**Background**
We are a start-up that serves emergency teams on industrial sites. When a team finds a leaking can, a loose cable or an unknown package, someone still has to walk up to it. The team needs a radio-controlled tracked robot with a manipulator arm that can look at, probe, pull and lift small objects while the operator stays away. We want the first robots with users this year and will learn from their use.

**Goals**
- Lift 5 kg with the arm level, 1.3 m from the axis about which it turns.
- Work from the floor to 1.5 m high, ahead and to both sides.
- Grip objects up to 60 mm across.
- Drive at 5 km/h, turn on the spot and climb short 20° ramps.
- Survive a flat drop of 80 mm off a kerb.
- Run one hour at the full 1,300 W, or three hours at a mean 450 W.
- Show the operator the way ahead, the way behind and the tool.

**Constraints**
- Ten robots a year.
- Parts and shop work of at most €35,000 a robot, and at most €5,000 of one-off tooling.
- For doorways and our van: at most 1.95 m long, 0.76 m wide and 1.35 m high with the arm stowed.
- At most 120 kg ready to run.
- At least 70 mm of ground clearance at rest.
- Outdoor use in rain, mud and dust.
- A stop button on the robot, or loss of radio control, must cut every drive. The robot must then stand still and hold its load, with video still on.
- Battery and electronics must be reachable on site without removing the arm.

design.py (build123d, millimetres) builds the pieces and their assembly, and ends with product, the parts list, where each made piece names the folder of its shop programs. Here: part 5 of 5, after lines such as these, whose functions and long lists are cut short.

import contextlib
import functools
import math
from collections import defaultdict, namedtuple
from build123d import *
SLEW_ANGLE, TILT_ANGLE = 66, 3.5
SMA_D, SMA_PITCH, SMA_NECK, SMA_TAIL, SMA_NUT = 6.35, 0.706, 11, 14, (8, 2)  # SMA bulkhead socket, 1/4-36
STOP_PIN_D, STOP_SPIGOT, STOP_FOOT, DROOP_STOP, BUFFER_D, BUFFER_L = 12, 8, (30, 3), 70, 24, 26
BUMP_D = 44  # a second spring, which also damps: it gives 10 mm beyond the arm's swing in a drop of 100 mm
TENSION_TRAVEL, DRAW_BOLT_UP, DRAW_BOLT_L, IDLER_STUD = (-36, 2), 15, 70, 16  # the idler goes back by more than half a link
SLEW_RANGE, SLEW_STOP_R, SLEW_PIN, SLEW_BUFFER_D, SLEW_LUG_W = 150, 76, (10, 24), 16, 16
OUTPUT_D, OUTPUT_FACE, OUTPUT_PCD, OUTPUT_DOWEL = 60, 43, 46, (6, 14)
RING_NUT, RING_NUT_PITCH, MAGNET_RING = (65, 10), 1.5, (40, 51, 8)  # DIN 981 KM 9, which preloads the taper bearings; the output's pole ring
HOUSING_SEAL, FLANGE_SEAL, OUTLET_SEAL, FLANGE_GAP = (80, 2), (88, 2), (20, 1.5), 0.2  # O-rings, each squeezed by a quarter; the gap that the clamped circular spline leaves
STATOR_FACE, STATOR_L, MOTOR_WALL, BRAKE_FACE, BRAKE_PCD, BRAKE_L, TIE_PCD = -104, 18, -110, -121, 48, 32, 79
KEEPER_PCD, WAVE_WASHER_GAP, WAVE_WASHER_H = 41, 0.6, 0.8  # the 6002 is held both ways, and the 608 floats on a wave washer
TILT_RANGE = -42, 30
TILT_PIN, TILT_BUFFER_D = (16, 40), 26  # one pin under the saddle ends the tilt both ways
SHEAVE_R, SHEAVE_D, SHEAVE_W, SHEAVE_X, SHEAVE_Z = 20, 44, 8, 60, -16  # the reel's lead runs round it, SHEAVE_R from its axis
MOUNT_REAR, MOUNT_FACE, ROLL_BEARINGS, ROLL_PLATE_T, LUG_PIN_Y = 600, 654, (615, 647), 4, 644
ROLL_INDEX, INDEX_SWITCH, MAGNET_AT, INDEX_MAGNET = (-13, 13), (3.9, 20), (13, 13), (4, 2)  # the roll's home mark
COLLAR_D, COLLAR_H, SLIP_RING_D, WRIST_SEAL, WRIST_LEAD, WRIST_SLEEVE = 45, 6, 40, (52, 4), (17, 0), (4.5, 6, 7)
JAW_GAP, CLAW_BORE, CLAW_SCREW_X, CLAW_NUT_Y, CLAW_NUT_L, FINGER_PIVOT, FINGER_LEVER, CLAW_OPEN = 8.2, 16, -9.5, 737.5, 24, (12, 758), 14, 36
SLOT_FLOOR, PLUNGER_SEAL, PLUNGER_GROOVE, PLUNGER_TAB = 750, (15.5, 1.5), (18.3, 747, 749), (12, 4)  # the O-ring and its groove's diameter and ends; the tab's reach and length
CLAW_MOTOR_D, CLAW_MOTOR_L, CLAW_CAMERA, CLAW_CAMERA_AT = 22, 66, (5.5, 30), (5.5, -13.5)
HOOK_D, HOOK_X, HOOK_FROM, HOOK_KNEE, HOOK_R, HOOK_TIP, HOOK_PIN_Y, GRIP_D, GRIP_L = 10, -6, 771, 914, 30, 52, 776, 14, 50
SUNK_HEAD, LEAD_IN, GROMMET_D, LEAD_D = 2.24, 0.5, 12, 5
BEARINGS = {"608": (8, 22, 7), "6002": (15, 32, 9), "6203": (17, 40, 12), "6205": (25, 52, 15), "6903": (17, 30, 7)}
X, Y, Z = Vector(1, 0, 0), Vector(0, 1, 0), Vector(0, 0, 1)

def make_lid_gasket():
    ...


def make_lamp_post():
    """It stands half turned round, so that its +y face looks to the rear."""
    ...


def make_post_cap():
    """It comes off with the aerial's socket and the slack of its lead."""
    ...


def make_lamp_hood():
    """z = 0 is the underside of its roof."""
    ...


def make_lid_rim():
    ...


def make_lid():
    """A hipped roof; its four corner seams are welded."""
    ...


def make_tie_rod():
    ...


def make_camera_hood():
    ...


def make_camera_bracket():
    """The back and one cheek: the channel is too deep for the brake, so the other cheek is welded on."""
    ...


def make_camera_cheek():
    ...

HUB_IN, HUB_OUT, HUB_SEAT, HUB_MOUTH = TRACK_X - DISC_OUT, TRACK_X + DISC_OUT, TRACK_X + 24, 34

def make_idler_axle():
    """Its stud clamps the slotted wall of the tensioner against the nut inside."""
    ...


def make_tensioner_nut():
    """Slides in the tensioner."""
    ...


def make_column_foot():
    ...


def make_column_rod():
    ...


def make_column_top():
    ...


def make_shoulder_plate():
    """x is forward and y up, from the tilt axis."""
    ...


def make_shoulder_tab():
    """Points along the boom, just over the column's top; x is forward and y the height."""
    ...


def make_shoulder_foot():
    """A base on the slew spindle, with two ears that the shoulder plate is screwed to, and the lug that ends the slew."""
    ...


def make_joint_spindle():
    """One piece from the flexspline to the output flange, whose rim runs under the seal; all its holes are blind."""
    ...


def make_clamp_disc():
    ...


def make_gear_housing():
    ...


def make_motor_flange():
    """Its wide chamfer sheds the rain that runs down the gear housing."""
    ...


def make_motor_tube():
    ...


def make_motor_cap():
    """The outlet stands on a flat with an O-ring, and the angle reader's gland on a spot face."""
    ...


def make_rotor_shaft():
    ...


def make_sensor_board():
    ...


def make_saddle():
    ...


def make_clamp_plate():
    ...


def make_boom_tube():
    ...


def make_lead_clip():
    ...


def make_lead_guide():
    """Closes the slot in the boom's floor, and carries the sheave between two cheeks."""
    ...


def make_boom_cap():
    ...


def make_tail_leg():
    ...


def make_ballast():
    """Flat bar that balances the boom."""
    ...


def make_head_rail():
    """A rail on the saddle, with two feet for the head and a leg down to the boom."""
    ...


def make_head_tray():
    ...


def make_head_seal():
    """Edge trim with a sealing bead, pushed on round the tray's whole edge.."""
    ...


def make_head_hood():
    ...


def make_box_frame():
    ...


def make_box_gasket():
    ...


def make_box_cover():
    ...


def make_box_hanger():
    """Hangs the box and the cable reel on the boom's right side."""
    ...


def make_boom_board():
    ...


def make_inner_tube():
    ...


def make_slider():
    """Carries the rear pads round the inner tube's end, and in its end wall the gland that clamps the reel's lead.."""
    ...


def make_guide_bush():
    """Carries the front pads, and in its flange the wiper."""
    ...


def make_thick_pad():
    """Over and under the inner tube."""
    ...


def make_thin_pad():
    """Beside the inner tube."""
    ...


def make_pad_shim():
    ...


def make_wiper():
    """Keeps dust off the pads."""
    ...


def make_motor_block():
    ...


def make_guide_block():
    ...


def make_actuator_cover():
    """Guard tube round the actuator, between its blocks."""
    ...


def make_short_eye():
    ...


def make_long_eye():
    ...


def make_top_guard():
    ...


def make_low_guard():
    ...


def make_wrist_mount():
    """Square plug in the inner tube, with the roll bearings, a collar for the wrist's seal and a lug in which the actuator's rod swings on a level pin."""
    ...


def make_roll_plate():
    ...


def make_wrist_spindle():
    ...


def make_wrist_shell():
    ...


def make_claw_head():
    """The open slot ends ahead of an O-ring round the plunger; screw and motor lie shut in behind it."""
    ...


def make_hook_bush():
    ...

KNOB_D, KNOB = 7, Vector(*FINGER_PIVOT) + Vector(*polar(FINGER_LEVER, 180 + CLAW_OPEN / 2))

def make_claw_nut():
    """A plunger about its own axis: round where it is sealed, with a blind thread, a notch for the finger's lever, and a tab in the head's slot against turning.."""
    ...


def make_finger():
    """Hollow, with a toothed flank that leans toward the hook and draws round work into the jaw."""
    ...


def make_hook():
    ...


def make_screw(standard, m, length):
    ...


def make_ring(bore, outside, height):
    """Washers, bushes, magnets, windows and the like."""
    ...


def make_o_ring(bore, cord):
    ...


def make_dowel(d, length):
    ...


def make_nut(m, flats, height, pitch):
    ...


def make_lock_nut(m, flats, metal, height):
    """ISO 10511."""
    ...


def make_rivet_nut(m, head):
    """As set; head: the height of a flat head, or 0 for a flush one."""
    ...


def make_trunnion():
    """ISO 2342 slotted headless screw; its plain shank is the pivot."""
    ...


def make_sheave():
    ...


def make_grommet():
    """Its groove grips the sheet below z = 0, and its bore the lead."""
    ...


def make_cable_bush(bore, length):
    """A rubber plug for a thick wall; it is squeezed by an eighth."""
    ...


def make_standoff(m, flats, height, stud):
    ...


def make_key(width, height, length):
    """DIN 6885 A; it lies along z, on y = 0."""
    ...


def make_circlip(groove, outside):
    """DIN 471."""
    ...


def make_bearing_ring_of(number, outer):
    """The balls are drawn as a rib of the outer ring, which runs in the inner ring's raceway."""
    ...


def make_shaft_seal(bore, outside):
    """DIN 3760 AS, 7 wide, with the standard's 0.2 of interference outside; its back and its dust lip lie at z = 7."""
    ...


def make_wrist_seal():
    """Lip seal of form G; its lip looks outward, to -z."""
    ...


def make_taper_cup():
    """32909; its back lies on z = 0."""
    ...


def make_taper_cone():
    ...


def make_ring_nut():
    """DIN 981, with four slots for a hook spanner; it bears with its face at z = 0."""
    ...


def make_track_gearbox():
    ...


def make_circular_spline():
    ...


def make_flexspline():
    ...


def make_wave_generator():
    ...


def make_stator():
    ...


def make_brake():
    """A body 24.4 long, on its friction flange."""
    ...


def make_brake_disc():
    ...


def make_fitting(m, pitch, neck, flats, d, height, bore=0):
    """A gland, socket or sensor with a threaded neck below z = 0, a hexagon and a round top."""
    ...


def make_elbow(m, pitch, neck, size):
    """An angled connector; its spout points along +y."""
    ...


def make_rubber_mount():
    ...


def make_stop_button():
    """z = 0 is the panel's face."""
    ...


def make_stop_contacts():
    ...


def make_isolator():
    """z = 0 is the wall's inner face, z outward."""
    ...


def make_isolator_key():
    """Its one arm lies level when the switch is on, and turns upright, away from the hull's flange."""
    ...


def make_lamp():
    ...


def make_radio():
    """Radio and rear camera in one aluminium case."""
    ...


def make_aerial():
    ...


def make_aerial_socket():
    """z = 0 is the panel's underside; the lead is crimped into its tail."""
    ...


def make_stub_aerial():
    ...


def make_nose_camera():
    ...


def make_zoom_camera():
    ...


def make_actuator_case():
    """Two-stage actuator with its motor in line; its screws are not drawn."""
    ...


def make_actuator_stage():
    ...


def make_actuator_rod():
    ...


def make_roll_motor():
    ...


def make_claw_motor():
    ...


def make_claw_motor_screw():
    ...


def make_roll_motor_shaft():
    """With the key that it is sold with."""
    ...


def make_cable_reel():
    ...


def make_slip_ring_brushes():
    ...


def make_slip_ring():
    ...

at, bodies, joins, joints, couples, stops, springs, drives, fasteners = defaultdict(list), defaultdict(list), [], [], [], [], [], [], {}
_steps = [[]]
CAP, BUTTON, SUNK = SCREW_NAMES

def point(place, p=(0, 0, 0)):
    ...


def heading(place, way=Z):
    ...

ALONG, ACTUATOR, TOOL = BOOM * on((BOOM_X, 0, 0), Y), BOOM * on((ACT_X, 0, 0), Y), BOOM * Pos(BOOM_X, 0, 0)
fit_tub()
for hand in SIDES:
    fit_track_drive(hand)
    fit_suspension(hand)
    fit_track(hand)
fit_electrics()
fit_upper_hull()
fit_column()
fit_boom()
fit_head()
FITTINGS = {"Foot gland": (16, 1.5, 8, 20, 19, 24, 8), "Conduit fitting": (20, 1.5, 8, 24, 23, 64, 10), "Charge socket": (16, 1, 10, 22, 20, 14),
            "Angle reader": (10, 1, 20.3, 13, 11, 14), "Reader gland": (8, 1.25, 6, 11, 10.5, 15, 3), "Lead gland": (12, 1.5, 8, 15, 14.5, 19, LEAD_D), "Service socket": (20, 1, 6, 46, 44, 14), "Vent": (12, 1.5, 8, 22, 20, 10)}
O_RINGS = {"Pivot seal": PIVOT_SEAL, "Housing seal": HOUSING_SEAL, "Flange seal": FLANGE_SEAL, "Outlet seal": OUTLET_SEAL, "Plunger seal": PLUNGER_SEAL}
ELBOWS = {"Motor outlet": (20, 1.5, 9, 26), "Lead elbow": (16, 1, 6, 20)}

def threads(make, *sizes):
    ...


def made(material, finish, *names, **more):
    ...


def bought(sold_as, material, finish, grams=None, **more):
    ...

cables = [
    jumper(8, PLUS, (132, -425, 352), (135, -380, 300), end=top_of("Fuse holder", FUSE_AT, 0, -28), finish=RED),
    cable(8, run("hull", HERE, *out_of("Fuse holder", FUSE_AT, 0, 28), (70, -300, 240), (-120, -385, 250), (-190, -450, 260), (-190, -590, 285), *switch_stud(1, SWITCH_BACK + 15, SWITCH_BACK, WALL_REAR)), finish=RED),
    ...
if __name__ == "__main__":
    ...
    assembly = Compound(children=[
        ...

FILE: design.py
        *[place * make_post_cap() for place in at["Post cap"]],  # Post cap
        *[place * make_aerial_socket() for place in at["Aerial socket"]],  # Aerial socket
        *[place * make_nut(SMA_D, *SMA_NUT, SMA_PITCH) for place in at["Aerial nut"]],  # Aerial nut
        *[place * make_lamp_post() for place in at["Lamp post"]],  # Lamp post
        *[place * make_camera_bracket() for place in at["Camera bracket"]],  # Camera bracket
        *[place * make_camera_cheek() for place in at["Camera cheek"]],  # Camera cheek
        *[place * make_lock_nut(4, 7, 3.2, 5) for place in at["Nut M4"]],  # Nut M4
        *[place * make_grommet() for place in at["Grommet"]],  # Grommet
        *[place * make_cable_bush(LEAD_D, 11) for place in at["Cable seal"]],  # Cable seal
        *[place * make_cable_bush(9, 12) for place in at["Long grommet"]],  # Long grommet
        *[place * make_tie_rod() for place in at["Tie rod"]],  # Tie rod
        *[place * make_column_foot() for place in at["Column foot"]],  # Column foot
        *[place * make_column_rod() for place in at["Column rod"]],  # Column rod
        *[place * make_fitting(*FITTINGS["Foot gland"]) for place in at["Foot gland"]],  # Foot gland
        *[place * make_fitting(*FITTINGS["Conduit fitting"]) for place in at["Conduit fitting"]],  # Conduit fitting
        *[place * make_stop_button() for place in at["Stop button"]],  # Stop button
        *[place * make_stop_contacts() for place in at["Stop contacts"]],  # Stop contacts
        *[place * make_isolator() for place in at["Isolator"]],  # Isolator
        *[place * make_isolator_key() for place in at["Isolator key"]],  # Isolator key
        *[place * make_fitting(*FITTINGS["Charge socket"]) for place in at["Charge socket"]],  # Charge socket
        *[place * make_nut(16, 22, 4, 1) for place in at["Panel nut M16"]],  # Panel nut M16
        *[place * make_stub_aerial() for place in at["Stub aerial"]],  # Stub aerial
        *[place * make_rivet_nut(4, 0) for place in at["Rivet nut M4"]],  # Rivet nut M4
        *[place * make_lamp_hood() for place in at["Lamp hood"]],  # Lamp hood
        *[place * make_lamp() for place in at["Lamp"]],  # Lamp
        *[place * make_nose_camera() for place in at["Nose camera"]],  # Nose camera
        *[place * make_camera_hood() for place in at["Camera hood"]],  # Camera hood
        *[place * make_lid_gasket() for place in at["Lid gasket"]],  # Lid gasket
        *[place * make_lid_rim() for place in at["Lid rim"]],  # Lid rim
        *[place * make_lid() for place in at["Lid"]],  # Lid
        *[place * make_radio() for place in at["Radio"]],  # Radio
        *[place * make_aerial() for place in at["Radio aerial"]],  # Radio aerial
        *[place * make_column_top() for place in at["Column top"]],  # Column top
        *[place * make_dowel(*SLEW_PIN) for place in at["Pin 10x24"]],  # Pin 10x24
        *[place * make_ring(SLEW_PIN[0] + 0.05, SLEW_BUFFER_D, SLEW_PIN[1] / 2) for place in at["Slew buffer"]],  # Slew buffer
        *[place * make_dowel(*TILT_PIN) for place in at["Pin 16x40"]],  # Pin 16x40
        *[place * make_ring(TILT_PIN[0] + 0.05, TILT_BUFFER_D, TILT_PIN[1] / 2) for place in at["Tilt buffer"]],  # Tilt buffer
        *[place * make_taper_cup() for place in at["Bearing 32909 cup"]],  # Bearing 32909 cup
        *[place * make_taper_cone() for place in at["Bearing 32909 cone"]],  # Bearing 32909 cone
        *[place * make_shaft_seal(60, 75) for place in at["Seal 60x75x7"]],  # Seal 60x75x7
        *[place * make_joint_spindle() for place in at["Joint spindle"]],  # Joint spindle
        *[place * make_ring_nut() for place in at["Ring nut"]],  # Ring nut
        *[place * make_dowel(*OUTPUT_DOWEL) for place in at["Pin 6x14"]],  # Pin 6x14
        *[place * make_ring(MAGNET_RING[0] + 0.05, *MAGNET_RING[1:]) for place in at["Magnet ring"]],  # Magnet ring
        *[place * make_gear_housing() for place in at["Gear housing"]],  # Gear housing
        *[place * make_o_ring(*HOUSING_SEAL) for place in at["Housing seal"]],  # Housing seal
        *[place * make_fitting(*FITTINGS["Angle reader"]) for place in at["Angle reader"]],  # Angle reader
        *[place * make_flexspline() for place in at["Flexspline"]],  # Flexspline
        *[place * make_clamp_disc() for place in at["Clamp disc"]],  # Clamp disc
        *[place * make_circular_spline() for place in at["Circular spline"]],  # Circular spline
        *[place * make_rotor_shaft() for place in at["Rotor shaft"]],  # Rotor shaft
        *[place * make_ring(40, 49.8, STATOR_L + 2) for place in at["Motor rotor"]],  # Motor rotor
        *[place * make_motor_flange() for place in at["Motor flange"]],  # Motor flange
        *[place * make_o_ring(*FLANGE_SEAL) for place in at["Flange seal"]],  # Flange seal
        *[place * make_bearing_ring_of("6002", True) for place in at["Bearing 6002 outer ring"]],  # Bearing 6002 outer ring
        *[place * make_bearing_ring_of("6002", False) for place in at["Bearing 6002 inner ring"]],  # Bearing 6002 inner ring
        *[place * make_key(4, 4, 12) for place in at["Key 4x4x12"]],  # Key 4x4x12
        *[place * make_wave_generator() for place in at["Wave generator"]],  # Wave generator
        *[place * make_ring(4.3, 12, 1) for place in at["Washer M4"]],  # Washer M4
        *[place * make_motor_tube() for place in at["Motor tube"]],  # Motor tube
        *[place * make_ring(18, 21.8, WAVE_WASHER_H) for place in at["Wave washer"]],  # Wave washer
        *[place * make_bearing_ring_of("608", True) for place in at["Bearing 608 outer ring"]],  # Bearing 608 outer ring
        *[place * make_bearing_ring_of("608", False) for place in at["Bearing 608 inner ring"]],  # Bearing 608 inner ring
        *[place * make_stator() for place in at["Motor stator"]],  # Motor stator
        *[place * make_key(2, 2, 8) for place in at["Key 2x2x8"]],  # Key 2x2x8
        *[place * make_brake() for place in at["Brake"]],  # Brake
        *[place * make_brake_disc() for place in at["Brake disc"]],  # Brake disc
        *[place * make_ring(0, 6, 2.5) for place in at["Sensor magnet"]],  # Sensor magnet
        *[place * make_motor_cap() for place in at["Motor cap"]],  # Motor cap
        *[place * make_sensor_board() for place in at["Sensor board"]],  # Sensor board
        *[place * make_o_ring(*OUTLET_SEAL) for place in at["Outlet seal"]],  # Outlet seal
        *[place * make_elbow(*ELBOWS["Motor outlet"]) for place in at["Motor outlet"]],  # Motor outlet
        *[place * make_fitting(*FITTINGS["Reader gland"]) for place in at["Reader gland"]],  # Reader gland
        *[place * make_fitting(*FITTINGS["Vent"]) for place in at["Vent"]],  # Vent
        *[place * make_shoulder_foot() for place in at["Shoulder foot"]],  # Shoulder foot
        *[place * make_shoulder_plate() for place in at["Shoulder plate"]],  # Shoulder plate
        *[place * make_shoulder_tab() for place in at["Shoulder tab"]],  # Shoulder tab
        *[place * make_saddle() for place in at["Saddle"]],  # Saddle
        *[place * make_boom_tube() for place in at["Boom tube"]],  # Boom tube
        *[place * make_boom_cap() for place in at["Boom cap"]],  # Boom cap
        *[place * make_tail_leg() for place in at["Tail leg"]],  # Tail leg
        *[place * make_ballast() for place in at["Ballast"]],  # Ballast
        *[place * make_elbow(*ELBOWS["Lead elbow"]) for place in at["Lead elbow"]],  # Lead elbow
        *[place * make_lead_clip() for place in at["Lead clip"]],  # Lead clip
        *[place * make_lead_guide() for place in at["Lead guide"]],  # Lead guide
        *[place * make_sheave() for place in at["Sheave"]],  # Sheave
        *[place * make_dowel(5, 16) for place in at["Pin 5x16"]],  # Pin 5x16
        *[place * make_box_frame() for place in at["Box frame"]],  # Box frame
        *[place * make_box_hanger() for place in at["Box hanger"]],  # Box hanger
        *[place * make_cable_reel() for place in at["Cable reel"]],  # Cable reel
        *[place * make_fitting(*FITTINGS["Service socket"]) for place in at["Service socket"]],  # Service socket
        *[place * make_box_cover() for place in at["Box cover"]],  # Box cover
        *[place * make_box_gasket() for place in at["Box gasket"]],  # Box gasket
        *[place * make_ring(3.05, 9, 1) for place in at["Sealing washer M3"]],  # Sealing washer M3
        *[place * make_ring(5.05, 10, 1) for place in at["Sealing washer M5"]],  # Sealing washer M5
        *[place * make_ring(6.05, 11, 1) for place in at["Sealing washer M6"]],  # Sealing washer M6
        *[place * make_standoff(3, 5.5, 10, 0) for place in at["Spacer M3x10"]],  # Spacer M3x10
        *[place * make_boom_board() for place in at["Boom board"]],  # Boom board
        *[place * make_motor_block() for place in at["Motor block"]],  # Motor block
        *[place * make_actuator_case() for place in at["Actuator case"]],  # Actuator case
        *[place * make_actuator_stage() for place in at["Actuator stage"]],  # Actuator stage
        *[place * make_actuator_rod() for place in at["Actuator rod"]],  # Actuator rod
        *[place * make_trunnion() for place in at["Trunnion"]],  # Trunnion
        *[place * make_circlip(14.3, 20) for place in at["Circlip 15"]],  # Circlip 15
        *[place * make_actuator_cover() for place in at["Actuator cover"]],  # Actuator cover
        *[place * make_guide_block() for place in at["Guide block"]],  # Guide block
        *[place * make_short_eye() for place in at["Short eye"]],  # Short eye
        *[place * make_long_eye() for place in at["Long eye"]],  # Long eye
        *[place * make_top_guard() for place in at["Top guard"]],  # Top guard
        *[place * make_low_guard() for place in at["Low guard"]],  # Low guard
        *[place * make_wrist_mount() for place in at["Wrist mount"]],  # Wrist mount
        *[place * make_bearing_ring_of("6903", True) for place in at["Bearing 6903 outer ring"]],  # Bearing 6903 outer ring
        *[place * make_bearing_ring_of("6903", False) for place in at["Bearing 6903 inner ring"]],  # Bearing 6903 inner ring
        *[place * make_slip_ring_brushes() for place in at["Slip ring brushes"]],  # Slip ring brushes
        *[place * make_slip_ring() for place in at["Slip ring"]],  # Slip ring
        *[place * make_wrist_spindle() for place in at["Wrist spindle"]],  # Wrist spindle
        *[place * make_ring(0, *INDEX_SWITCH) for place in at["Index switch"]],  # Index switch
        *[place * make_ring(0, *INDEX_MAGNET) for place in at["Index magnet"]],  # Index magnet
        *[place * make_ring(*WRIST_SLEEVE) for place in at["Wrist sleeve"]],  # Wrist sleeve
        *[place * make_wrist_seal() for place in at["Seal 45x52x4"]],  # Seal 45x52x4
        *[place * make_circlip(16.2, 22) for place in at["Circlip 17"]],  # Circlip 17
        *[place * make_roll_motor() for place in at["Roll motor"]],  # Roll motor
        *[place * make_roll_motor_shaft() for place in at["Roll motor shaft"]],  # Roll motor shaft
        *[place * make_roll_plate() for place in at["Roll plate"]],  # Roll plate
        *[place * make_ring(2.4, 4, MOUNT_FACE - MOUNT_REAR + ROLL_PLATE_T) for place in at["Lead sleeve"]],  # Lead sleeve
        *[place * make_ring(2.4, 4, 30) for place in at["Index sleeve"]],  # Index sleeve
        *[place * make_inner_tube() for place in at["Inner tube"]],  # Inner tube
        *[place * make_dowel(4, 6) for place in at["Pin 4x6"]],  # Pin 4x6
        *[place * make_guide_bush() for place in at["Guide bush"]],  # Guide bush
        *[place * make_wiper() for place in at["Wiper"]],  # Wiper
        *[place * make_thick_pad() for place in at["Thick pad"]],  # Thick pad
        *[place * make_thin_pad() for place in at["Thin pad"]],  # Thin pad
        *[place * make_pad_shim() for place in at["Pad shim"]],  # Pad shim
        *[place * make_slider() for place in at["Slider"]],  # Slider
        *[place * make_nut(12, 15, 4, 1.5) for place in at["Gland nut M12"]],  # Gland nut M12
        *[place * make_fitting(*FITTINGS["Lead gland"]) for place in at["Lead gland"]],  # Lead gland
        *[place * make_dowel(5, 50) for place in at["Pin 5x50"]],  # Pin 5x50
        *[place * make_dowel(5, 28) for place in at["Pin 5x28"]],  # Pin 5x28
        *[place * make_wrist_shell() for place in at["Wrist shell"]],  # Wrist shell
        *[place * make_claw_head() for place in at["Claw head"]],  # Claw head
        *[place * make_claw_motor() for place in at["Claw motor"]],  # Claw motor
        *[place * make_claw_motor_screw() for place in at["Claw motor screw"]],  # Claw motor screw
        *[place * make_ring(0, *CLAW_CAMERA) for place in at["Claw camera"]],  # Claw camera
        *[place * make_o_ring(*PLUNGER_SEAL) for place in at["Plunger seal"]],  # Plunger seal
        *[place * make_claw_nut() for place in at["Claw nut"]],  # Claw nut
        *[place * make_hook_bush() for place in at["Hook bush"]],  # Hook bush
        *[place * make_hook() for place in at["Hook"]],  # Hook
        *[place * make_ring(HOOK_D + 0.05, GRIP_D, GRIP_L) for place in at["Grip sleeve"]],  # Grip sleeve
        *[place * make_dowel(3, 36) for place in at["Pin 3x36"]],  # Pin 3x36
        *[place * make_finger() for place in at["Finger"]],  # Finger
        *[place * make_dowel(5, 36) for place in at["Pin 5x36"]],  # Pin 5x36
        *[place * make_clamp_plate() for place in at["Clamp plate"]],  # Clamp plate
        *[place * make_head_rail() for place in at["Head rail"]],  # Head rail
        *[place * make_head_tray() for place in at["Head tray"]],  # Head tray
        *[place * make_head_seal() for place in at["Head seal"]],  # Head seal
        *[place * make_ring(0, 46, 2) for place in at["Window"]],  # Window
        *[place * make_zoom_camera() for place in at["Zoom camera"]],  # Zoom camera
        *[place * make_standoff(4, 7, 86, 8) for place in at["Standoff M4x86"]],  # Standoff M4x86
        *[place * make_head_hood() for place in at["Head hood"]],  # Head hood
        *[place * make_screw(BUTTON, 3, 8) for place in at["Button screw M3x8"]],  # Button screw M3x8
        *[place * make_screw(BUTTON, 4, 6) for place in at["Button screw M4x6"]],  # Button screw M4x6
        *[place * make_screw(BUTTON, 4, 8) for place in at["Button screw M4x8"]],  # Button screw M4x8
        *[place * make_screw(BUTTON, 4, 10) for place in at["Button screw M4x10"]],  # Button screw M4x10
        *[place * make_screw(BUTTON, 4, 30) for place in at["Button screw M4x30"]],  # Button screw M4x30
        *[place * make_screw(BUTTON, 5, 10) for place in at["Button screw M5x10"]],  # Button screw M5x10
        *[place * make_screw(BUTTON, 5, 12) for place in at["Button screw M5x12"]],  # Button screw M5x12
        *[place * make_screw(BUTTON, 6, 8) for place in at["Button screw M6x8"]],  # Button screw M6x8
        *[place * make_screw(BUTTON, 6, 12) for place in at["Button screw M6x12"]],  # Button screw M6x12
        *[place * make_screw(BUTTON, 6, 16) for place in at["Button screw M6x16"]],  # Button screw M6x16
        *[place * make_screw(BUTTON, 8, 16) for place in at["Button screw M8x16"]],  # Button screw M8x16
        *[place * make_screw(CAP, 2, 6) for place in at["Cap screw M2x6"]],  # Cap screw M2x6
        *[place * make_screw(CAP, 2, 20) for place in at["Cap screw M2x20"]],  # Cap screw M2x20
        *[place * make_screw(CAP, 3, 6) for place in at["Cap screw M3x6"]],  # Cap screw M3x6
        *[place * make_screw(CAP, 3, 8) for place in at["Cap screw M3x8"]],  # Cap screw M3x8
        *[place * make_screw(CAP, 3, 10) for place in at["Cap screw M3x10"]],  # Cap screw M3x10
        *[place * make_screw(CAP, 3, 40) for place in at["Cap screw M3x40"]],  # Cap screw M3x40
        *[place * make_screw(CAP, 4, 8) for place in at["Cap screw M4x8"]],  # Cap screw M4x8
        *[place * make_screw(CAP, 4, 20) for place in at["Cap screw M4x20"]],  # Cap screw M4x20
        *[place * make_screw(CAP, 4, 35) for place in at["Cap screw M4x35"]],  # Cap screw M4x35
        *[place * make_screw(CAP, 4, 45) for place in at["Cap screw M4x45"]],  # Cap screw M4x45
        *[place * make_screw(CAP, 5, 8) for place in at["Cap screw M5x8"]],  # Cap screw M5x8
        *[place * make_screw(CAP, 5, 90) for place in at["Cap screw M5x90"]],  # Cap screw M5x90
        *[place * make_screw(CAP, 6, 10) for place in at["Cap screw M6x10"]],  # Cap screw M6x10
        *[place * make_screw(CAP, 6, 12) for place in at["Cap screw M6x12"]],  # Cap screw M6x12
        *[place * make_screw(CAP, 6, 16) for place in at["Cap screw M6x16"]],  # Cap screw M6x16
        *[place * make_screw(CAP, 6, 20) for place in at["Cap screw M6x20"]],  # Cap screw M6x20
        *[place * make_screw(CAP, 6, 45) for place in at["Cap screw M6x45"]],  # Cap screw M6x45
        *[place * make_screw(CAP, 6, 55) for place in at["Cap screw M6x55"]],  # Cap screw M6x55
        *[place * make_screw(CAP, 6, 70) for place in at["Cap screw M6x70"]],  # Cap screw M6x70
        *[place * make_screw(CAP, 8, 20) for place in at["Cap screw M8x20"]],  # Cap screw M8x20
        *[place * make_screw(CAP, 10, 20) for place in at["Cap screw M10x20"]],  # Cap screw M10x20
        *[place * make_screw(CAP, 10, 50) for place in at["Cap screw M10x50"]],  # Cap screw M10x50
        *[place * make_screw(CAP, 10, 70) for place in at["Cap screw M10x70"]],  # Cap screw M10x70
        *[place * make_screw(SUNK, 3, 10) for place in at["Countersunk screw M3x10"]],  # Countersunk screw M3x10
        *[place * make_screw(SUNK, 5, 16) for place in at["Countersunk screw M5x16"]],  # Countersunk screw M5x16
        *[place * make_screw(SUNK, 6, 16) for place in at["Countersunk screw M6x16"]],  # Countersunk screw M6x16
        *[place * make_screw(SUNK, 6, 20) for place in at["Countersunk screw M6x20"]],  # Countersunk screw M6x20
        *[place * make_screw(SUNK, 8, 12) for place in at["Countersunk screw M8x12"]],  # Countersunk screw M8x12
        *[place * make_screw(SUNK, 8, 20) for place in at["Countersunk screw M8x20"]],  # Countersunk screw M8x20
        *[place * make_screw(SUNK, 8, 25) for place in at["Countersunk screw M8x25"]],  # Countersunk screw M8x25
    ])

    S355, ALLOY_STEEL = "structural steel S355", "alloy steel 42CrMo4"
    STEEL, ALU, SHEET_ALU, BLACK, BRIGHT, PLASTIC = "mild steel S235", "aluminium 6061-T6", "aluminium 5052-H32", "black paint", "aluminium", "black plastic"
    TRACK_MOTOR, REDUCER = "right-angle gear motor 24 V 500 W, gearbox 15 to 1, with spring brake and encoder", "high-torque strain wave reducer kit size 25 with keyed hub, ratio 160, 87 N m"
    FRAMELESS, BRAKE, TAPER = "frameless servo motor 70x18, 24 V 1.25 N m, with Hall sensors", "spring-applied brake with friction flange, 24 V 9 W, 1 N m", "taper roller bearing 32909"
    ACTUATOR_UNIT = "two-stage telescopic lead screw actuator IP66, 24 V 40 W, 500 N, stroke 600, for trunnion mounting, with end switches and potentiometer"
    ROLL_MOTOR, CLAW_MOTOR = "planetary gear motor 32, 24 V 20 W, 246 to 1, 6 N m, with spring brake of 0.02 N m and encoder", "gear motor 22 with M5 spindle and 1 kN thrust bearing, 24 V 10 W, 84 to 1, 0.45 N m"
    SLIP_RING, STOP, ISOLATOR, RADIO = "pancake slip ring, 6 ways 2 A", "emergency stop button 22 mm, 2 NC contacts 24 V 6 A", "battery isolator switch with detent, 24 V 150 A", "radio link 2.4 GHz with rear camera, 12 V 8 W"
    product = {
        "name": "Tracked robot with manipulator boom",
        "yearly": 10,

        "pieces": {
            **made(S355, BLACK, "Tub floor", "Tub side", "Pivot pin", "Stop pin", "Tensioner"),
            **made(S355, "zinc steel", "Arm bar", "Arm boss", "Wheel axle"),
            **made(STEEL, BLACK, "Tub rail", "Tub flange", "Spring seat", "Battery tray", "Sprocket hub", "Idler beam"),
            **made("wear steel 450 HB", BLACK, "Sprocket disc"),
            **made(STEEL, "zinc steel", "Spring lug", "Wheel spacer", "Ballast", "Tie rod", "Tensioner cap"),
            **made("steel C45", "zinc steel", "Idler axle", **threads(make_idler_axle)),
            **made(S355, "zinc steel", "Tensioner nut", **threads(make_tensioner_nut)),
            **made(SHEET_ALU, BLACK, "Nose and deck", "Upper side right", "Upper side left", "Rear wall", "Coaming", "Column seat", "Post collar", "Post cap", "Lamp hood", "Lid", "Lid rim", "Camera bracket", "Camera cheek", "Camera hood", "Hull flange"),
            **made("steel C45", "steel", "Drive shaft", "Clamp disc", "Rotor shaft", "Wrist spindle"),
            **made("stainless steel 420", "stainless steel", "Seal sleeve"),
            **made("steel C45", "blackened steel", "Hook bush"),
            **made(ALLOY_STEEL, "steel", "Joint spindle", **threads(make_joint_spindle)),
            **made(ALLOY_STEEL, "blackened steel", "Hook", "Finger"),
            **made("cast steel", "zinc steel", "Track shoe"),
            **made("spring steel", "zinc steel", "Suspension spring"),
            **made("stainless steel 304", "stainless steel", "Top guard", "Low guard", "Pad shim"),
            **made("phosphor bronze", "bronze", "Claw nut", **threads(make_claw_nut)),
            **made(ALU, BRIGHT, "Column foot", "Column rod", "Column top", "Shoulder foot", "Shoulder plate", "Motor flange", "Motor cap", "Bearing ring", "Inner tube", "Roll plate"),
            **made(ALU, BRIGHT, "Motor block", "Guide block", "Short eye", "Long eye"),
            **made(ALU, BLACK, "Actuator cover", "Stop pedestal"),
            **made(ALU, BLACK, "Aerial post", "Lamp post", "Drive drum", "Wheel hub", "Hub cap", "Gear housing", "Motor tube", "Saddle", "Clamp plate", "Head rail", "Boom tube", "Boom cap", "Tail leg", "Box frame", "Wrist mount", "Wrist shell", "Claw head"),
            **made(SHEET_ALU, BLACK, "Head tray", "Head hood", "Box cover", "Box hanger"),
            **made(SHEET_ALU, BRIGHT, "Electronics tray", "Battery strap", "Shoulder tab"),
            **made("PA6", PLASTIC, "Road wheel", "Idler"),
            **made("PA12", PLASTIC, "Slider", "Guide bush", "Lead clip", "Lead guide"),
            **made("PTFE", "white plastic", "Thick pad", "Thin pad"),
            **made("foam", "black rubber", "Hull gasket", "Lid gasket", "Battery pad"),  # closed-cell EPDM
            **made("rubber EPDM", "black rubber", "Box gasket", "Wiper"),
            **made("FR4", "green", "Control board", "Boom board", "Sensor board"),
            **fasteners,
            **{name: {**fasteners[name], "finish": "stainless steel"} for name in ("Cap screw M6x12", "Cap screw M6x55", "Countersunk screw M8x12", "Button screw M4x8", "Button screw M4x10")},
            "Nut M4": {"bought": "ISO10511 M4"},
            "Nut M5": {"bought": "ISO7040 M5"},
            "Draw bolt": {"bought": f"ISO4017 M8x{DRAW_BOLT_L}"},
            **{f"Sealing washer M{m}": bought(f"bonded sealing washer M{m}, stainless steel with NBR lip", "stainless steel 304", "stainless steel") for m in (3, 5, 6)},
            "Wave washer": bought("wave spring washer for bearing 608, 18x21.8", "spring steel", "blackened steel", flexible=True),
            "Washer M4": bought("large washer ISO 7093 M4", STEEL, "zinc steel"),
            "Washer M5": {"bought": "ISO7089 M5"},
            "Ring nut": bought("slotted ring nut DIN 981 KM 9, M45x1.5", "steel C45", "steel", **threads(make_ring_nut)),
            "Washer M8": bought("extra large washer ISO 7094 M8", STEEL, "zinc steel"),
            **{f"End washer M{m}": bought(f"hardened shaft end washer M{m}, 4 thick", "steel C45", "blackened steel") for m in (8, 10)},
            "Grommet": bought("sealing grommet IP67 for a hole of 12 in sheet of 2, cable 5", "rubber EPDM", "black rubber"),
            "Cable seal": bought("cable sealing plug 12x11, cable 5", "rubber EPDM", "black rubber"),
            "Head seal": bought("edge trim seal for sheet of 2, 0.9 m", "rubber EPDM", "black rubber"),
            "Buffer": bought("polyurethane buffer tube 12x24x26", "TPU", "black rubber"),
            "Bump buffer": bought(f"polyurethane spring tube {STOP_PIN_D}x{BUMP_D}x{BUFFER_L}, 70 Shore A", "TPU", "black rubber"),
            "Hub plug": bought(f"ribbed plug for a bore of {HUB_MOUTH}", "LDPE", PLASTIC),
            "Slew buffer": bought("polyurethane buffer tube 10x16x12", "TPU", "black rubber"),
            "Tilt buffer": bought("polyurethane buffer tube 16x26x20", "TPU", "black rubber"),
            "Grip sleeve": bought("rubber hose 10x14, 50 long", "rubber NBR", "black rubber"),
            "Lead sleeve": bought("silicone cable sleeve 2.4x4, 58 long", "silicone", "black rubber"),
            "Index sleeve": bought("silicone cable sleeve 2.4x4, 30 long", "silicone", "black rubber"),
            "Wrist sleeve": bought("silicone cable sleeve 4.5x6, 7 long", "silicone", "black rubber"),
            "Long grommet": bought("cable grommet 12x12", "rubber EPDM", "black rubber"),
            "Rivet nut M4": bought("knurled blind rivet nut M4, flush head", STEEL, "zinc steel", **threads(make_rivet_nut, 4, 0)),
            "Rivet nut M5": bought("knurled blind rivet nut M5, flat head, sheet 0.5-3", STEEL, "zinc steel", **threads(make_rivet_nut, 5, 1)),
            **{f"Bearing {number} {part} ring": {"bought": f"BEARING {number}"} for number in BEARINGS for part in ("outer", "inner")},
            **{name: {"bought": "ISO2338 " + name.split()[1]} for name in at if name.startswith("Pin ")},
            **{name: bought("parallel key DIN 6885 A " + name.split()[1], "steel C45", "steel") for name in at if name.startswith("Key ")},
            "Bush 20x23x25": bought("wrapped bush ISO 3547 20x23x25, bronze with PTFE lining", "phosphor bronze", "bronze"),
            **{name: {"bought": "ORING {}x{}".format(*size)} for name, size in O_RINGS.items()},
            **{name: bought("shaft seal with dust lip DIN 3760 AS " + name.split()[1], "rubber NBR", "black rubber") for name in ("Seal 30x47x7", "Seal 60x75x7")},
            "Seal 45x52x4": bought("lip seal G 45x52x4", "rubber NBR", "black rubber"),
            **{f"Circlip {d}": bought(f"external circlip DIN 471 {d}x1", "spring steel", "blackened steel", flexible=True) for d in (15, 17)},
            "Bearing 32909 cup": bought(TAPER, "bearing steel 100Cr6", "steel", 60),
            "Bearing 32909 cone": bought(TAPER, "bearing steel 100Cr6", "steel", 125),
            "Standoff M3x10": bought("hexagon standoff M3x10, male and female", "brass C360", "brass", **threads(make_standoff, 3, 5.5, 10, 6)),
            "Spacer M3x10": bought("hexagon standoff M3x10", "brass C360", "brass", **threads(make_standoff, 3, 5.5, 10, 0)),
            "Standoff M4x86": bought("hexagon standoff M4x86, male and female", ALU, BRIGHT, **threads(make_standoff, 4, 7, 86, 8)),
            "Gland nut M12": bought("lock nut M12x1.5 for a cable gland", "brass C360", "nickel", **threads(make_nut, 12, 15, 4, 1.5)),
            "Trunnion": bought("slotted headless screw with shank ISO 2342 M6x12", "stainless steel 304", "stainless steel", **threads(make_trunnion)),
            "Sheave": bought(f"cable sheave {SHEAVE_D}x{SHEAVE_W}, bore 5, for cable 5", "acetal (POM)", PLASTIC),
            "Panel nut M16": bought("panel nut M16x1", "brass C360", "nickel", **threads(make_nut, 16, 22, 4, 1)),
            "Track chain": bought("weldable offset-sidebar conveyor chain with hardened pins and barrels and a joining pin, pitch 63.5, 2540 mm long", S355, "zinc steel", 4030),
            "Track motor": bought(TRACK_MOTOR, STEEL, BLACK, 3400),
            "Track gearbox": bought(TRACK_MOTOR, "aluminium A380", BRIGHT, 2000, **threads(make_track_gearbox)),
            "Track gearbox shaft": bought(TRACK_MOTOR, "steel C45", "steel", 350),
            "Circular spline": bought(REDUCER, "ductile iron", "steel", 210),
            "Flexspline": bought(REDUCER, ALLOY_STEEL, "steel", 84),
            "Wave generator": bought(REDUCER, "bearing steel 100Cr6", "steel", 126),
            "Motor stator": bought(FRAMELESS, "electrical steel M270-35A", "copper", 273),
            "Motor rotor": bought(FRAMELESS, STEEL, "nickel", 112),
            "Brake": bought(BRAKE, STEEL, "blackened steel", 370),
            "Brake disc": bought(BRAKE, STEEL, "steel", 30),
            "Magnet ring": bought("pole ring 40x51x8 for an absolute angle reader", STEEL, "dark grey plastic", 35),
            "Angle reader": bought("absolute magnetic angle reader M10x1, 5 V", "brass C360", "nickel", 25, **threads(make_fitting, *FITTINGS["Angle reader"])),
            "Sensor magnet": {"bought": "MAGNET 6x2.5"},
            "Index magnet": bought("neodymium disc magnet 4x2", STEEL, "nickel"),
            "Index switch": bought("Hall switch probe 4x20, 5 V", "brass C360", "nickel", 2),
            "Actuator case": bought(ACTUATOR_UNIT, ALU, BLACK, 1050, **threads(make_actuator_case)),
            "Actuator stage": bought(ACTUATOR_UNIT, ALU, BRIGHT, 230),
            "Actuator rod": bought(ACTUATOR_UNIT, "stainless steel 304", "stainless steel", 240),
            "Roll motor": bought(ROLL_MOTOR, STEEL, "steel", 430, **threads(make_roll_motor)),
            "Roll motor shaft": bought(ROLL_MOTOR, "steel C45", "steel", 11),
            "Claw motor": bought(CLAW_MOTOR, STEEL, "steel", 130, **threads(make_claw_motor)),
            "Claw motor screw": bought(CLAW_MOTOR, "stainless steel 303", "steel", 5, **threads(make_claw_motor_screw)),
            "Claw camera": bought("probe camera 5.5x30 IP67, 5 V 0.5 W", "stainless steel 304", "blackened steel", 4),
            "Slip ring brushes": bought(SLIP_RING, "PBT-GF30", PLASTIC, 8),
            "Slip ring": bought(SLIP_RING, "FR4", "gold", 10),
            "Cable reel": bought("spring cable reel, 12 ways 2 A, 0.7 m, 10 N pull", "ABS", PLASTIC, 220, **threads(make_cable_reel)),
            "Battery": bought("LiFePO4 battery 25.6 V 60 Ah with protection and thermistor", "ABS", PLASTIC, 12300),
            "Rubber mount": bought("rubber mount 20x20, M6 both ends", "rubber NR", "black rubber", 16, **threads(make_rubber_mount)),
            "Track driver": bought("dual motor driver 24 V 2 x 60 A, with brake outputs", ALU, BRIGHT, 420),
            "Servo drive": bought("brushless servo drive 24 V 10 A, 20 A peak, with brake output", ALU, "blue paint", 230),
            "Contactor": bought("DC contactor 24 V 150 A, coil 4 W", "PBT-GF30", PLASTIC, 400),
            "Fuse holder": bought("fuse holder with strip fuse 100 A 32 V", "PBT-GF30", PLASTIC, 110),
            "Fuse block": bought("fuse block 32 V with minus bar and four separate blade fuses, 10, 15, 15 and 15 A", "PBT-GF30", PLASTIC, 130),
            "Stop button": bought(STOP, "PA6", "#5a1414 plastic", 35),
            "Stop contacts": bought(STOP, "PA6", PLASTIC, 40),
            "Isolator": bought(ISOLATOR, "PBT-GF30", PLASTIC, 120, **threads(make_isolator)),
            "Isolator key": bought(ISOLATOR, "PA6", PLASTIC, 10),
            "Lamp": bought("LED work lamp 12 V 9 W", "aluminium A380", BLACK, 170, **threads(make_lamp)),
            "Radio": bought(RADIO, ALU, BRIGHT, 380, **threads(make_radio)),
            "Radio aerial": bought(RADIO, "TPU", PLASTIC, 25),
            "Nose camera": bought("driving camera IP67, 12 V 4 W", ALU, BLACK, 420, **threads(make_nose_camera)),
            "Zoom camera": bought("zoom block camera 12 V 5 W", STEEL, BLACK, 270, **threads(make_zoom_camera)),
            "Window": bought("glass disc 46x2", "glass", "clear", 8),
            "Foot gland": bought("cable gland M16x1.5 for cable 8", "PA6", PLASTIC, 10, **threads(make_fitting, *FITTINGS["Foot gland"])),
            "Reader gland": bought("cable gland IP68 M8x1.25 with sealing ring, for cable 3", "brass C360", "nickel", 6, **threads(make_fitting, *FITTINGS["Reader gland"])),
            "Lead gland": bought("strain relief gland M12x1.5 for cable 5", "PA6", PLASTIC, 4, **threads(make_fitting, *FITTINGS["Lead gland"])),
            "Conduit fitting": bought("cable gland M20x1.5 for cable 10, with bend guard", "PA6", PLASTIC, 22, **threads(make_fitting, *FITTINGS["Conduit fitting"])),
            "Charge socket": bought("charging socket M16x1 with cap, 30 V 15 A", "brass C360", PLASTIC, 25, **threads(make_fitting, *FITTINGS["Charge socket"])),
            "Service socket": bought("service socket M20x1 with screw cap, 7 pins", "PA6", PLASTIC, 40, **threads(make_fitting, *FITTINGS["Service socket"])),
            "Vent": bought("pressure vent M12x1.5 with membrane", ALU, BRIGHT, 8, **threads(make_fitting, *FITTINGS["Vent"])),
            "Stub aerial": bought("stub aerial 868 MHz with SMA plug", "TPU", PLASTIC, 8, **threads(make_stub_aerial)),
            "Aerial socket": bought("SMA bulkhead socket IP67 with sealing ring, crimped on coaxial cable 5", "brass C360", "nickel", 5, **threads(make_aerial_socket)),
            "Aerial nut": bought("SMA panel nut 1/4-36", "brass C360", "nickel", **threads(make_nut, SMA_D, *SMA_NUT, SMA_PITCH)),
            "Motor outlet": bought("angled rotatable keyed M23 hybrid servo connector IP67, neck M20x1.5, 4 pins 20 A and 20 signal pins", "zinc", PLASTIC, 80, **threads(make_elbow, *ELBOWS["Motor outlet"])),
            "Lead elbow": bought("angled keyed connector M16x1 for cable 10, 5 pins 7 A", "zinc", PLASTIC, 35, **threads(make_elbow, *ELBOWS["Lead elbow"])),
        },
        "bodies": bodies,
        "joins": joins,
        "joints": joints,
        "stops": stops,
        "loops": [{"between": ["claw nut", "finger"], "type": "slot", "at": point(TOOL, KNOB), "axis": heading(TOOL), "along": heading(TOOL, X)}],
        "couples": couples,
        "springs": springs,
        "drives": drives,
        "tools": [{"on": "Hook-1", "at": point(TOOL, (HOOK_X, HOOK_KNEE - HOOK_R, 0)), "payload_kg": 5}],
        # Supply: battery 25.6 V, 100 A -> fuse 100 A -> isolator -> contactor 150 A -> motor rail. Minus: battery -> track driver, and -> the fuse block's bar. All these and the block's feeds are 16 mm2.
        # Fuse block, a two-core cable from each way: 15 A, ahead of the isolator, to the charging socket; 10 A, ahead of the contactor, to the control board; 2 x 15 A, from the motor rail, to the servo drives.
        # Control board: fuse 3 A -> 12 V 3 A for radio, lamp, nose and head camera, and 5 V 1 A for the logic; fuse 5 A -> relay -> 24 V for the boom; fuse 1 A -> stop circuit.
        # Stop: the button and the controller's watchdog lie in series with the contactor's coil and the boom's relay. Either cuts all drives, and the five spring brakes close; nose and head video stay on.
        # Tracks: track driver, 2 x 60 A -> one cable to each motor, with its brake and encoder.
        # Slew and tilt: a servo drive each, 20 A peak, with brake output -> foot gland, or right conduit -> motor outlet, 20 A -> stator, brake, sensor board (rotor, RS-422) and, out through a gland, the angle reader (output).
        # Boom: middle conduit -> boom board, 3 bridges of 3.6 A with current sensing, and a brake output -> actuator and its potentiometer; cable reel -> sheave -> gland on the slider -> roll motor, its brake and encoder, and index switch; slip ring -> claw motor and claw camera.
        # Head camera: left conduit, with 12 V, video and the serial line for zoom and focus.
        "cables": cables,
        "order": _steps[0],
        "show": [{"move": {"left track": 360, "right track": 360}, "seconds": 1.2, "steady": True}, {"move": {"slew": -SLEW_ANGLE}, "seconds": 1.2}, {"move": {"tilt": TILT_RANGE[0] - TILT_ANGLE, "extension": 570, "roll": -90, "claw": CLAW_OPEN}, "seconds": 1.6},
                 {"move": {"claw": 0}, "seconds": 0.6}, {"move": {"tilt": 15, "extension": 0, "roll": 0, "slew": -130}, "seconds": 1.6}],
        "spec": {"grams": 120000, "volts": 25.6, "watts": 1300, "run_hours": 1},
    }
